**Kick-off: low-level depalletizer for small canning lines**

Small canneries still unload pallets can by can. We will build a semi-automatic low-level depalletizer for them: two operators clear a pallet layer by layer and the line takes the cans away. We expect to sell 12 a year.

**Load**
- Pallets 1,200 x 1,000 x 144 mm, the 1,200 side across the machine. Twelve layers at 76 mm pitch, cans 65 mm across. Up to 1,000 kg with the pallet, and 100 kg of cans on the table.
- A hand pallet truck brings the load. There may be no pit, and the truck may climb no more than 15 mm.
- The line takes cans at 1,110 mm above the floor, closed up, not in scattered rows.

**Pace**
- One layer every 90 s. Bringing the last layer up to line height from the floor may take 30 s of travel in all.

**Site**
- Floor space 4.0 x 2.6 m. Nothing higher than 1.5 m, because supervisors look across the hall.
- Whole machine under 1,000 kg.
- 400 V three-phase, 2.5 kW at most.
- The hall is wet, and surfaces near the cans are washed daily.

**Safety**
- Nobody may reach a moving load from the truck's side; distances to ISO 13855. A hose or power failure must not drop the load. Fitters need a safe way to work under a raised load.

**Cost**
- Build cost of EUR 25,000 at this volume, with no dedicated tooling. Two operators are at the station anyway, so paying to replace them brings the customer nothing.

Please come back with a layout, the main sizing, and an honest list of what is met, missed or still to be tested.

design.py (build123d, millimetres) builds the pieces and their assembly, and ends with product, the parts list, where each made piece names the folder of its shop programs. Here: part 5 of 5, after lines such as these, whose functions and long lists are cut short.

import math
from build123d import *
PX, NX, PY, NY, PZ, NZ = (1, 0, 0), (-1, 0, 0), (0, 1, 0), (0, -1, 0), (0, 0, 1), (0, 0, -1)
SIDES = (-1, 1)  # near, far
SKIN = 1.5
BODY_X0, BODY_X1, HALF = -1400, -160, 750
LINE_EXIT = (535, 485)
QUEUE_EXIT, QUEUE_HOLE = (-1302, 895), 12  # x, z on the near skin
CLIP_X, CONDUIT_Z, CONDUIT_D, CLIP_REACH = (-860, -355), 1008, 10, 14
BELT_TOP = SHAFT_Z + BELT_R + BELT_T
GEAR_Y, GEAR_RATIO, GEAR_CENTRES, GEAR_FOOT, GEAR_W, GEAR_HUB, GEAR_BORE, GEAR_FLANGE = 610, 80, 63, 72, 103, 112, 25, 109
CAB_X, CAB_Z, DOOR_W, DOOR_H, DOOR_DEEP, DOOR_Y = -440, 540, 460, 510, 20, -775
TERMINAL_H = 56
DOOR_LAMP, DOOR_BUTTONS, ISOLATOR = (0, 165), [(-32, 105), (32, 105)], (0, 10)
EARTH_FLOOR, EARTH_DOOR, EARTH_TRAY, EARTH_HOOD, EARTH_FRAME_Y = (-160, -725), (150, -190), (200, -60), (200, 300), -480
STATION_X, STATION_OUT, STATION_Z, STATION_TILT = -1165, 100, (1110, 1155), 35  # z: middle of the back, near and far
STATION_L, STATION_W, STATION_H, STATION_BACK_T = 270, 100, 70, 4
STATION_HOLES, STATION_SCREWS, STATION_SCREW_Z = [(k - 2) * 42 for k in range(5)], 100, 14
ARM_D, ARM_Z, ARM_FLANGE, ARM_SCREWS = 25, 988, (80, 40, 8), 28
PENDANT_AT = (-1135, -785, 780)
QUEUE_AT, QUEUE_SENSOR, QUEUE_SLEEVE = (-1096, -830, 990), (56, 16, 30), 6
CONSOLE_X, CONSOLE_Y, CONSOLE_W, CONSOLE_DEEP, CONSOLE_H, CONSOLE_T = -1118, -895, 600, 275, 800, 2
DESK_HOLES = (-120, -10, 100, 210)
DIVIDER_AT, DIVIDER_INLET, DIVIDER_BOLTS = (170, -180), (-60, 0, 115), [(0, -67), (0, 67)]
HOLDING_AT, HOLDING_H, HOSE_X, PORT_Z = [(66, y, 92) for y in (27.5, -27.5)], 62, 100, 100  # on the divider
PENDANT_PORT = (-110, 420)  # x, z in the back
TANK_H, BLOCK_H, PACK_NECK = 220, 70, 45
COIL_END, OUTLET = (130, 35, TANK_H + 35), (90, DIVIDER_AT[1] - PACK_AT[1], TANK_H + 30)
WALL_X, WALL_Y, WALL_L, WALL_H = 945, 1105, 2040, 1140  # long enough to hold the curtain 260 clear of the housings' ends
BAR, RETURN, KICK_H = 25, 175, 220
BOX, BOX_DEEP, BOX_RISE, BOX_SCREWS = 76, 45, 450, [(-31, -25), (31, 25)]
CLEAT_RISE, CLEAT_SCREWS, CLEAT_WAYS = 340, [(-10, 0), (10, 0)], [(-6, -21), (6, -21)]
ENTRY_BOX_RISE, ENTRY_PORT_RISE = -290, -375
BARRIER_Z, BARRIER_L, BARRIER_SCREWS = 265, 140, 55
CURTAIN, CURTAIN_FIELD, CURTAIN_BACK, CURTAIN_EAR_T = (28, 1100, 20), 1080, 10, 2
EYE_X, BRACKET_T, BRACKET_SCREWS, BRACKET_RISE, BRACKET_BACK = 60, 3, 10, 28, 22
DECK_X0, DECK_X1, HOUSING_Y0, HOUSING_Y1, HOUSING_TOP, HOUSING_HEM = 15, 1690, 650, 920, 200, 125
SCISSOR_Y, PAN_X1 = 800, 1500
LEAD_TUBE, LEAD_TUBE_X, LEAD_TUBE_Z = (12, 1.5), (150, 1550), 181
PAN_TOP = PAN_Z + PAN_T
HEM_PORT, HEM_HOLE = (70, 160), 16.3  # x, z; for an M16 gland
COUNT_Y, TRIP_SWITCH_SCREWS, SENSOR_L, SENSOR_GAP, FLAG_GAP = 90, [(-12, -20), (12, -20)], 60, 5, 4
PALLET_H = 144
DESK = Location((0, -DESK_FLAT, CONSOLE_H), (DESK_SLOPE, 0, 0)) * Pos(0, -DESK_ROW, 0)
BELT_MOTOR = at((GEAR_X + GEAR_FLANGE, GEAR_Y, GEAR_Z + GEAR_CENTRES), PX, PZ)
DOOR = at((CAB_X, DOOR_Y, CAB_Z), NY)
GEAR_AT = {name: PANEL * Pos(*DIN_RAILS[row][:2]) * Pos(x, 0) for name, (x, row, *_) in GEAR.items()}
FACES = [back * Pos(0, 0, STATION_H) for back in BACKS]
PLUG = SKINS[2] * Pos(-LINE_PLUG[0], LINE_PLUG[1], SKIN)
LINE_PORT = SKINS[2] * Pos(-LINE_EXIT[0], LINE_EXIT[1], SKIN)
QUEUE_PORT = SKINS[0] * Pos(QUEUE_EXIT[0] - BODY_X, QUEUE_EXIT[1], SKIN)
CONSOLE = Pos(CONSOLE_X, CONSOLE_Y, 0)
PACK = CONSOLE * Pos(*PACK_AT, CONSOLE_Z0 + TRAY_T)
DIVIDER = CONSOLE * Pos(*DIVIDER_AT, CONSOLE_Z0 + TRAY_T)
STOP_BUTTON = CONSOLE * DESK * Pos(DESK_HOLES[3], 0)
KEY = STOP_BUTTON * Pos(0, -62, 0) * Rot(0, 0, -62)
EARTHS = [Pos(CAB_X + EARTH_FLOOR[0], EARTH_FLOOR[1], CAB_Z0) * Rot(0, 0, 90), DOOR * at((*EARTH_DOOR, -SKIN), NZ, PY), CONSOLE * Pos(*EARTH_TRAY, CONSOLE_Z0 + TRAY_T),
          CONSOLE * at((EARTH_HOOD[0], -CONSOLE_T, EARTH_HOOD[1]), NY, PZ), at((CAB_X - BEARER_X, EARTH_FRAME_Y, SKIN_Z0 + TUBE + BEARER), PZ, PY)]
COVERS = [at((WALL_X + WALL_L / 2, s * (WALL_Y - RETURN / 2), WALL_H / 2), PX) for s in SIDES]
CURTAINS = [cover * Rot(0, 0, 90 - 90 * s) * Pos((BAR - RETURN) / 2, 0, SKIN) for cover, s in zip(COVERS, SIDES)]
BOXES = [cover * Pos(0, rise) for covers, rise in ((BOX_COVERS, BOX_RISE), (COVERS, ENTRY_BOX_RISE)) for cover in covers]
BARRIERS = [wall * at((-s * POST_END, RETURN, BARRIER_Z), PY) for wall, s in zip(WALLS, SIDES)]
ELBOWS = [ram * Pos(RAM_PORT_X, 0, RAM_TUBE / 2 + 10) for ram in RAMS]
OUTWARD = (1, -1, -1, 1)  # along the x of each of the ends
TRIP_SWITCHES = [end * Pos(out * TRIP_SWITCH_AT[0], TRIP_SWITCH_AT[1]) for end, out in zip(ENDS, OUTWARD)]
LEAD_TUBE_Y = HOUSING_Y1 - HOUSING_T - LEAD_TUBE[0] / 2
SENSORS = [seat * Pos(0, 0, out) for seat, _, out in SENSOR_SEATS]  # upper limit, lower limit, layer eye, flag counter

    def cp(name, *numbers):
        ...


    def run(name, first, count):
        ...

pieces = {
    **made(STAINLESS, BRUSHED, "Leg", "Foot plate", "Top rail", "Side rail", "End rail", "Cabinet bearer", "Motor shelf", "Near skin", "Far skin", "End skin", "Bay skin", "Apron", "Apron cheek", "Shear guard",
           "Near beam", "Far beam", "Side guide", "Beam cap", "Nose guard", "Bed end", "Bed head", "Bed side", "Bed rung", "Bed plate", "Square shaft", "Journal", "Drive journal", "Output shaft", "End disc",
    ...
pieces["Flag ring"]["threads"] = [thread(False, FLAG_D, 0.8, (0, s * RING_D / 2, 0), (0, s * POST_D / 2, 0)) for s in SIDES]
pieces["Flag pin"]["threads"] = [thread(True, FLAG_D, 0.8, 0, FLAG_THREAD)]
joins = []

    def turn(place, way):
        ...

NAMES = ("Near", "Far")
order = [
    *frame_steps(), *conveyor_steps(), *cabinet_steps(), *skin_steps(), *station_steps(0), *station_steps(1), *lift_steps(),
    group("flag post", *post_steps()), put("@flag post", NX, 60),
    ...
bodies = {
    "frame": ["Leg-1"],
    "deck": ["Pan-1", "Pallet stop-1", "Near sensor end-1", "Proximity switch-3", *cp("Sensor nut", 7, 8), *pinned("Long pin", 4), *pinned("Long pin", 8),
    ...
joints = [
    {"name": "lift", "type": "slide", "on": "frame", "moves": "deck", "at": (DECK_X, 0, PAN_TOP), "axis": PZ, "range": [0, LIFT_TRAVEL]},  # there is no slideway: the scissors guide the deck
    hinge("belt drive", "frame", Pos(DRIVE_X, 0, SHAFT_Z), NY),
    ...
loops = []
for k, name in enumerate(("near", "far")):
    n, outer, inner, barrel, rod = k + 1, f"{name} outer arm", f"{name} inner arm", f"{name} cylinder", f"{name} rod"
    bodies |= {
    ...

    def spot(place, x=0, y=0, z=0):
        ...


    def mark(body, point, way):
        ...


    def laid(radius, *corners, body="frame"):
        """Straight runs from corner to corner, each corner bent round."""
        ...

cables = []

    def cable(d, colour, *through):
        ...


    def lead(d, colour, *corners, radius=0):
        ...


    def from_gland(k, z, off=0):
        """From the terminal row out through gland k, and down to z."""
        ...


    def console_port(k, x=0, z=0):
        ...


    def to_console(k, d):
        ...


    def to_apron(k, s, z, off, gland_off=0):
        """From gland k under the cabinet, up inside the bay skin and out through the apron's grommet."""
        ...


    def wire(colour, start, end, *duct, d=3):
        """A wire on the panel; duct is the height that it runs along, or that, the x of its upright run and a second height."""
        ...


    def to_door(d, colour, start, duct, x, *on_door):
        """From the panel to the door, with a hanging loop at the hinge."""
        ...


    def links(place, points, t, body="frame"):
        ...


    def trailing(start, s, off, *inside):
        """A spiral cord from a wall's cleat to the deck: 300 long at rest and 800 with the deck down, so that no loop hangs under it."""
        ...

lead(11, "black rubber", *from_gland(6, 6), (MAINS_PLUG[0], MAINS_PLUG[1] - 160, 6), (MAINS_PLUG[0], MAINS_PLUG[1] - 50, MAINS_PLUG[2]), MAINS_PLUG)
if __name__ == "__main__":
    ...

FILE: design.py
    PUMP_BOX = spot(PACK, 134, 0, TANK_H + BLOCK_H + PACK_NECK + 95)
    lead(10, "black rubber", *to_console(0, 10), (*tuple(console_port(0, -50))[:2], PUMP_BOX.Z), PUMP_BOX + Vector(70, 20, 0), PUMP_BOX + Vector(0, 20, 0), radius=40)
    lead(8, "grey", *to_console(1, 8), console_port(1, -50, 480), spot(STOP_BUTTON, 8, 0, -100), spot(STOP_BUTTON, 8, 0, -47))
    lead(6, "black rubber", *to_console(2, 6), (*tuple(console_port(2, -50))[:2], spot(PACK, *COIL_END).Z), spot(PACK * Pos(40, 0), *COIL_END), spot(PACK, *COIL_END))
    for k, (x, y, z) in enumerate(HOLDING_AT):  # the valve cable loops on from the lowering valve's plug
        plug, coil_top = spot(PACK * Pos(0, -6, 16 * k - 8), *COIL_END), spot(DIVIDER, x, y, z + HOLDING_H)
        lead(5, "black rubber", plug, (coil_top.X, plug.Y, plug.Z), (coil_top.X, coil_top.Y, plug.Z), coil_top)
    lead(3, "green", spot(EARTHS[2], 22, 0, 3.5), spot(EARTHS[2], 40, 0, 3.5), spot(EARTHS[2], 40, 0, 120), PUMP_BOX + Vector(40, 30, -30), PUMP_BOX + Vector(0, 30, -30))
    lead(3, "green", spot(EARTHS[3], 22, 0, 3.5), (*tuple(spot(EARTHS[3], 0, 0, 3.5))[:2], PUMP_BOX.Z + 30), PUMP_BOX + Vector(40, 30, 30), PUMP_BOX + Vector(0, 30, 30))
    lead(3, "green", *from_gland(7, 225, -4.8), *[spot(EARTHS[4], *p) for p in ((70, -60, -65), (70, -60, 3.5), (70, 0, 3.5), (22, 0, 3.5))])
    BELT_BOX = spot(BELT_MOTOR, 0, 112, 95)
    lead(10, "black rubber", *from_gland(3, 180), (CAB_X, 400, 180), (BELT_BOX.X, 400, 180), (BELT_BOX.X, 400, BELT_BOX.Z), BELT_BOX, radius=35)

    lead(10, "zinc steel", spot(PACK, *OUTLET), spot(DIVIDER, *DIVIDER_INLET[:2], OUTLET[2]), spot(DIVIDER, *DIVIDER_INLET), radius=35)  # steel pipe 10 x 1.5
    # Hoses 1SC, 1/4 inch, 225 bar, least bend radius 75
    for k, way in ((0, [(-400, -1095), (-380, -774)]), (1, [(-430, -1055), (-430, 420), (-120, 600), (-90, SCISSOR_Y)])):
        port = 4 - k
        floor = [(*p, 6.5) for p in ((console_port(port, 190).X, console_port(port).Y), *way, (0, way[-1][1]))]
        cable(13, "black rubber", laid(90, console_port(port, DIVIDER_AT[0] + HOSE_X - CONSOLE_W / 2), console_port(port, 70), *floor),
              [mark(f"{NAMES[k].lower()} cylinder", spot(ELBOWS[k], -42, 0, 13), turn(ELBOWS[k], PX))])

    # Station conduits and what else leaves by the apron
    for k, s in enumerate(SIDES):
        y, face = s * (HALF + CONDUIT_D / 2 + 2), FACES[k]
        loop = [(-1005, y, CONDUIT_Z), (-1005, -812, 915), (-935, -842, 950)] if s < 0 else [(-1030, y, CONDUIT_Z), (-1120, 790, 1035), (-1380, 830, 1035)]
        cable(CONDUIT_D, "white", laid(42, *to_apron(8 + k, s, 150, (2.4, 0)), (-81, y, CONDUIT_Z), (CLIP_X[1], y, CONDUIT_Z)),
              laid(52, (CLIP_X[0], y, CONDUIT_Z), *loop, spot(face, STATION_L / 2 + 85, 20, -28), spot(face, STATION_HOLES[4] + 15, 20, -28)))
        links(face, [(x, 0) for x in STATION_HOLES], SKIN)
    NEAR_BOX, FAR_BOX, *ENTRY_BOXES = [box * Pos(0, -BOX / 2, CLEAT_WAYS[0][1]) for box in BOXES]
    RETURN_Y, RETURN_X = WALL_Y - RETURN, WALL_X - WALL_L / 2
    lead(4, "red", *to_apron(10, -1, 120, (-5, 0), -4.2), (-92, -740, 915), (-84, 12 - RETURN_Y, 905), (-35, 8 - RETURN_Y, 905), spot(NEAR_BOX, -30, -70, -16), spot(NEAR_BOX, -30, 0, -16))
    lead(4, "black rubber", *to_apron(10, 1, 120, (-4.9, 2.3)), (-20, RETURN_Y - 30, 950), (-20, WALL_Y - 45, 1080), (-20, WALL_Y - 45, WALL_H + BRACKET_RISE), spot(SENSORS[2], -60, 0, -SENSOR_L - 18), spot(SENSORS[2], 0, 0, -SENSOR_L - 18), spot(SENSORS[2], 0, 0, -SENSOR_L), radius=16)
    lead(4, "black rubber", *to_apron(10, 1, 110, (-4.9, -2.3), 4.2), (-92, 740, 925), (-84, RETURN_Y - 12, 905), (-35, RETURN_Y - 8, 905), spot(FAR_BOX, 30, -70, -16), spot(FAR_BOX, 30, 0, -16))

    def from_switch(k, drop):
        """Out of a trip switch's outer side, and away from the housing's end."""
        return [spot(TRIP_SWITCHES[k], OUTWARD[k] * x, -drop, z) for x, z in ((18, -6), (36, -6), (36, -42))]

    # Junction boxes, deck and limits
    COUNTER_LEAD = [(HEM_PORT[0], *tuple(SENSORS[3].position)[1:]), spot(SENSORS[3], 0, 0, -SENSOR_L)]
    TRIP_LEADS = [[(HEM_PORT[0], s * (HOUSING_Y1 - 35), HEM_PORT[1] - 2.2), *from_switch(k, 20)[::-1]] for k, s in enumerate(SIDES)]
    for box, s, (x, _), off, inside in ((NEAR_BOX, -1, CLEAT_WAYS[0], -2.2, TRIP_LEADS[0]), (NEAR_BOX, -1, CLEAT_WAYS[1], 2.2, COUNTER_LEAD), (FAR_BOX, 1, CLEAT_WAYS[1], -2.2, TRIP_LEADS[1])):
        cable(4, "black rubber", [mark("frame", spot(box, x), NZ)], *trailing(spot(box, x, -100), s, off, *inside))
    for k, (x, way) in enumerate(((-18, [(-345, -740, 17), (-300, -800, 17), (-185, -860, 3)]), (-28, [(-265, -690, 3), (-235, -775, 20), (-175, -850, 3)]))):
        down = RETURN_X + 6 + 8 * k, 4 - RETURN_Y
        lead(6, "grey", *from_gland(4 + k, 3), *way, (*down, 3), (*down, 760), (-42, 4 - RETURN_Y, 800 + 10 * k), spot(NEAR_BOX, x, -115, -14), spot(NEAR_BOX, x, 0, -14 + 16 * k), radius=40)
    for s, barrier, curtain, cover, box in zip(SIDES, BARRIERS, CURTAINS, COVERS, ENTRY_BOXES):
        x, y, z = spot(barrier, 0, BARRIER_L / 2, 10)
        lead(4, "grey", (x, y, z), (x, y, z - 30), (x - 40, y, z - 30), (x - 40, y + 55 * s, z - 30), spot(box, -22 * s, -50, -12), spot(box, -22 * s, 0, -12), radius=14)
        (x, y, _), port = spot(curtain, CURTAIN_BACK + CURTAIN[0], 0, CURTAIN[2] / 2), spot(cover, 0, ENTRY_PORT_RISE)
        lead(5, "grey", (x, y, port.Z - 60), (x, port.Y, port.Z - 60), port + Vector(30, 0, 0), (box.position.X, port.Y, port.Z), spot(box), radius=16)
    lead(6, "grey", spot(ENTRY_BOXES[0], -22, 0, -12), spot(ENTRY_BOXES[0], -22, -200, -12), (1800, 40 - WALL_Y, 3), (80, 40 - WALL_Y, 3), spot(NEAR_BOX, 28, -940), spot(NEAR_BOX, 28))
    OVER_HOSE = [(-290, 380, 2), (-100, 560, 2), (-60, 700, 2), (-40, SCISSOR_Y, 18)]
    lead(4, "grey", *from_gland(11, 2, -4.2), *OVER_HOSE, (-20, RETURN_Y, 10), (60, WALL_Y - 40, 10), (200, WALL_Y - 40, 2), (1800, WALL_Y - 40, 2), spot(ENTRY_BOXES[1], 22, -200, -12), spot(ENTRY_BOXES[1], 22, 0, -12))
    for k, y in enumerate((975, 965)):
        tail, off = spot(SENSORS[k], 0, 0, -SENSOR_L), 10 + 10 * k
        lead(4, "black rubber", *from_gland(11, 2, 4.2 * k), *[(x + off, *yz) for x, *yz in OVER_HOSE], (off - 20, 880, 2), (100, y, 2), (tail.X - 160, y, 2), (tail.X - 50, y, tail.Z), (tail.X, y, tail.Z), tail, radius=15)
    for k, s in enumerate(SIDES):  # a trip bar's two switches lie in series
        in_tube = [(x, s * LEAD_TUBE_Y, LEAD_TUBE_Z) for x in (LEAD_TUBE_X[1] + 45, LEAD_TUBE_X[0] - 35)]
        cable(4, "black rubber", laid(15, *from_switch(k + 2, 8), *in_tube, *from_switch(k, 8)[::-1], body="deck"))

    # Line link, queue sensor, pendant and the key's loop
    lead(6, "white", *from_gland(7, 170), (-1200, LINE_EXIT[0], 170), spot(LINE_PORT, 0, 0, -200), spot(LINE_PORT, 0, 0, 30), spot(LINE_PORT, 85, -100, 38), spot(PLUG, -60, 190, 30), spot(PLUG, 0, 170, 26), spot(PLUG, 0, 60, 26))
    HOOK_Z, COILS = ARM_Z + ARM_D / 2 + 3.5, (90, 62, 94, 76, 48, 84, 68)
    QUEUE_INSIDE = [(-700, -560, 195), (QUEUE_EXIT[0], -560, 195), spot(QUEUE_PORT, 0, -500, -80), spot(QUEUE_PORT, z=-80)]
    queue_lead = laid(15, *from_gland(7, 195, 4.4), *QUEUE_INSIDE, spot(QUEUE_PORT, z=25), (STATION_X - 25, QUEUE_AT[1], HOOK_Z), (*QUEUE_AT[:2], HOOK_Z + 4), QUEUE_AT)
    cable(4, "light grey plastic", queue_lead[:-1], [mark("queue sensor", QUEUE_AT, NZ)])
    coil = [mark("frame", (STATION_X + r * math.sin(a), -HALF - 14 - 7.5 * (k + a / math.tau), HOOK_Z - r + r * math.cos(a)), (math.cos(a), 0, -math.sin(a))) for k, r in enumerate(COILS) for a in (n * math.pi / 2 for n in range(4))]
    PORT = spot(CONSOLE, PENDANT_PORT[0], 0, PENDANT_PORT[1])
    KEY_BLOCK = CONSOLE * DESK * Pos(DESK_HOLES[0] - 8, 0)
    cable(7, "light grey plastic", laid(35, spot(KEY_BLOCK, z=-47), spot(KEY_BLOCK, z=-75), PORT + Vector(0, -36, 190), PORT + Vector(0, -36, 0), (PORT.X, -HALF - 8, PORT.Z), (PORT.X, -HALF - 8, 930)), coil,
          [mark("frame", (STATION_X, -HALF - 68, HOOK_Z), PX), mark("frame", (PENDANT_AT[0] + 10, -HALF - 72, 900), NZ), mark("pendant", Vector(PENDANT_AT) + Vector(0, 0, 22), NZ)])
    lanyard = laid(26, spot(KEY, 0, 0, 4), *[spot(STOP_BUTTON, *p) for p in ((-42, -35, 5), (-28, 14, 15), (28, 14, 15), (42, -35, 5))], spot(KEY, 0, 1, 4))
    cable(3, "light grey plastic", lanyard[:-1], [mark("key", *lanyard[-1][1:])])
    links(CONSOLE * DESK, [(x, 0) for x in DESK_HOLES], CONSOLE_T)

    to_door(7, "black rubber", ("Terminal row", 4, 1), -78, 195, (85, -110, -25), (85, -60, -25), (10, -60, -40), (10, -18, -40))
    to_door(7, "black rubber", ("Main breaker", 1, 1), 222, 195, (112, 182, -15), (112, 225, -15), (62, 225, -25), (62, 20, -45), (28, 20, -45))
    to_door(5, "grey", ("Controller", 10, 1), 70, 185, (100, 35, -25), (100, 60, -25), (100, 105, -70), (40, 105, -70), (40, 105, -46.5))
    to_door(3, "red", ("Safety relay", 4, 1), 66, 178, (92, 30, -25), (92, 55, -25), (92, 75, -66), (-24, 75, -66), (-24, 105, -66), (-24, 105, -46.5))  # reset
    to_door(3, "green", ("Terminal row", 0, 1), -95, 170, (120, -150, -25), (120, -125, -25), (EARTH_DOOR[0], -125, -5), (EARTH_DOOR[0], EARTH_DOOR[1] + 22, -5))
    links(DOOR, [DOOR_BUTTONS[1], DOOR_LAMP, DOOR_BUTTONS[0]], SKIN, "door")
    lead(3, "green", spot(EARTHS[0], 22, 0, 3.5), spot(EARTHS[0], 125, 0, 3.5), spot(GEAR_AT["Terminal row"], -100, -TERMINAL_H / 2, 25))
    wire("black", ("Main breaker", 2, -1), ("Pump breaker", 1, -1), 84, d=4)
    wire("black", ("Pump breaker", 1, 1), ("Line contactor", 1, 1), 216, 90, -25, d=4)
    wire("black", ("Line contactor", 1, -1), ("Pump contactor", 1, 1), -158, 82, 208, d=4)
    wire("black", ("Pump contactor", 1, -1), ("Terminal row", 2, 1), 78, -195, -88, d=4)
    wire("black", ("Main breaker", 1, -1), ("Belt contactor", 1, 1), 62, d=4)
    wire("black", ("Belt contactor", 1, -1), ("Inverter", 0, -1), -56, d=4)
    wire("black", ("Inverter", 2, -1), ("Terminal row", 18, 1), 2, 71, -95, d=4)
    wire("brown", ("Main breaker", 0, -1), ("Control supply", 0, -1), 70)
    wire("light blue", ("Control supply", 0, 1), ("Terminal row", 31, 1), 212, 68, -101)
    wire("blue", ("Control supply", 2, -1), ("Controller", 14, 1), 88)
    wire("blue", ("Control supply", 3, -1), ("Safety relay", 1, 1), 76)
    wire("blue", ("Control supply", 3, 1), ("Terminal row", 33, 1), 205, 75, -90)
    wire("grey", ("Controller", 4, -1), ("Terminal row", 12, 1), -70, d=6)
    wire("blue", ("Controller", 14, -1), ("Valve relay", 2, 1), -62, 65, -30)
    wire("blue", ("Controller", 8, 1), ("Pump contactor", 4, -1), 93)
    wire("blue", ("Controller", 12, 1), ("Inverter", 1, -1), 57, 85, 10)
    wire("red", ("Safety relay", 1, -1), ("Terminal row", 30, 1), -82, d=6)  # its inputs
    wire("red", ("Safety relay", 4, -1), ("Belt contactor", 4, -1), -68)  # output 1
    wire("red", ("Safety relay", 5, -1), ("Line contactor", 4, 1), -80, 78, -36)  # output 2
    wire("red", ("Safety relay", 0, -1), ("Controller", 8, -1), -66)  # output 2, to the UP contact
    wire("red", ("Safety relay", 7, -1), ("Valve relay", 0, 1), -74, 85, -16)  # outputs 3 and 4
    wire("blue", ("Valve relay", 0, -1), ("Terminal row", 32, -1), -185)
    wire("blue", ("Safety relay", 0, 1), ("Controller", 5, 1), 68)  # state
    wire("orange", ("Safety relay", 6, 1), ("Pump contactor", 3, -1), 82)  # through the mirror contacts and back
    wire("orange", ("Pump contactor", 3, 1), ("Line contactor", 3, 1), 200, 60, -40)
    wire("orange", ("Line contactor", 3, -1), ("Belt contactor", 3, -1), -150, 55, -76)
    wire("orange", ("Belt contactor", 3, 1), ("Safety relay", 7, 1), 72)

    product = {
        "name": "Low-level container depalletizer",
        "yearly": 12,
        "pieces": pieces,
        "bodies": bodies,
        "joins": joins,
        "joints": joints,
        "loops": loops,
        "stops": [{"joint": "lift", "at": 0, "between": ["Lug pad-1", "Rest post-1"]}],  # at the top a switch stops the pump, and behind it the pistons bottom
        "couples": [
            {"follows": "belt idler", "drive": "belt drive", "between": ["Belt sprocket-14", "Belt sprocket-5"], "belt": "Belt-1"},
            {"follows": "reducer output", "drive": "belt drive", "between": ["Motor sprocket-1", "Shaft sprocket-1"], "belt": "Chain-1"},
            {"follows": "belt rotor", "drive": "reducer output", "ratio": GEAR_RATIO, "between": ["Belt motor rotor-1", "Worm wheel-1"], "unit": True},
        ],
        "drives": [
            # Two 63 bores give 106 kN at 170 bar and 112 kN at 180, which the relief valve's 190 leave behind the flow divider. Closed, the scissors divide that by 7.1, and seals and bushes take 7%.
            # 4.2 l/min at 180 bar ask 1.5 kW of the motor. The divider keeps the scissors in step, and they start level from the rest posts with every pallet.
            {"joint": "lift", "by": ["Cylinder barrel-1", "Cylinder rod-1"], "rated": 13800, "peak": 14600, "speed": 42, "brake": True},
            # 2.58 N m x 80 x 0.55 is 113 N m at 17 rpm, 3.9 m/min; slowed by the inverter, the self-cooled motor keeps up 60.
            {"joint": "belt drive", "by": ["Belt motor-1", "Belt motor rotor-1"], "rated": 60, "peak": 110, "speed": 102, "brake": False},
        ],
        "tools": [{"on": "Pan-1", "at": (740, 0, PAN_TOP), "payload_kg": 1000}],
        "carries": [{"on": ["Pan-1"], "newtons": 9810}, {"on": ["Belt-1"], "newtons": 981}],
        "cables": cables,
        "order": order,
        "show": [
            {"move": {"lift": BELT_TOP - PAN_TOP - PALLET_H}, "seconds": 2},
            {"move": {"sweep 1": 1200, "sweep 2": 1200}, "seconds": 1},
            {"move": {"sweep 1": 460, "sweep 2": 460}, "seconds": 0.8},
            {"move": {"sweep 1": 0, "sweep 2": 0, "belt drive": 720}, "seconds": 1.5, "steady": True},
            {"move": {"lift": 0}, "seconds": 1.5},
        ],
        "stands": False,
        # Each of these has holes for the installer's floor anchors
        "mounted": [*run("Levelling foot", 1, 4), *run("Console foot", 1, 4), *cp("Lift base", 1, 2), *run("Wall foot", 1, 4), "Post foot-1", "Ramp bar-1", *cp("Entry guide", 1, 2)],
        "spec": {"grams": 800000, "volts": 400, "watts": 2500},
    }
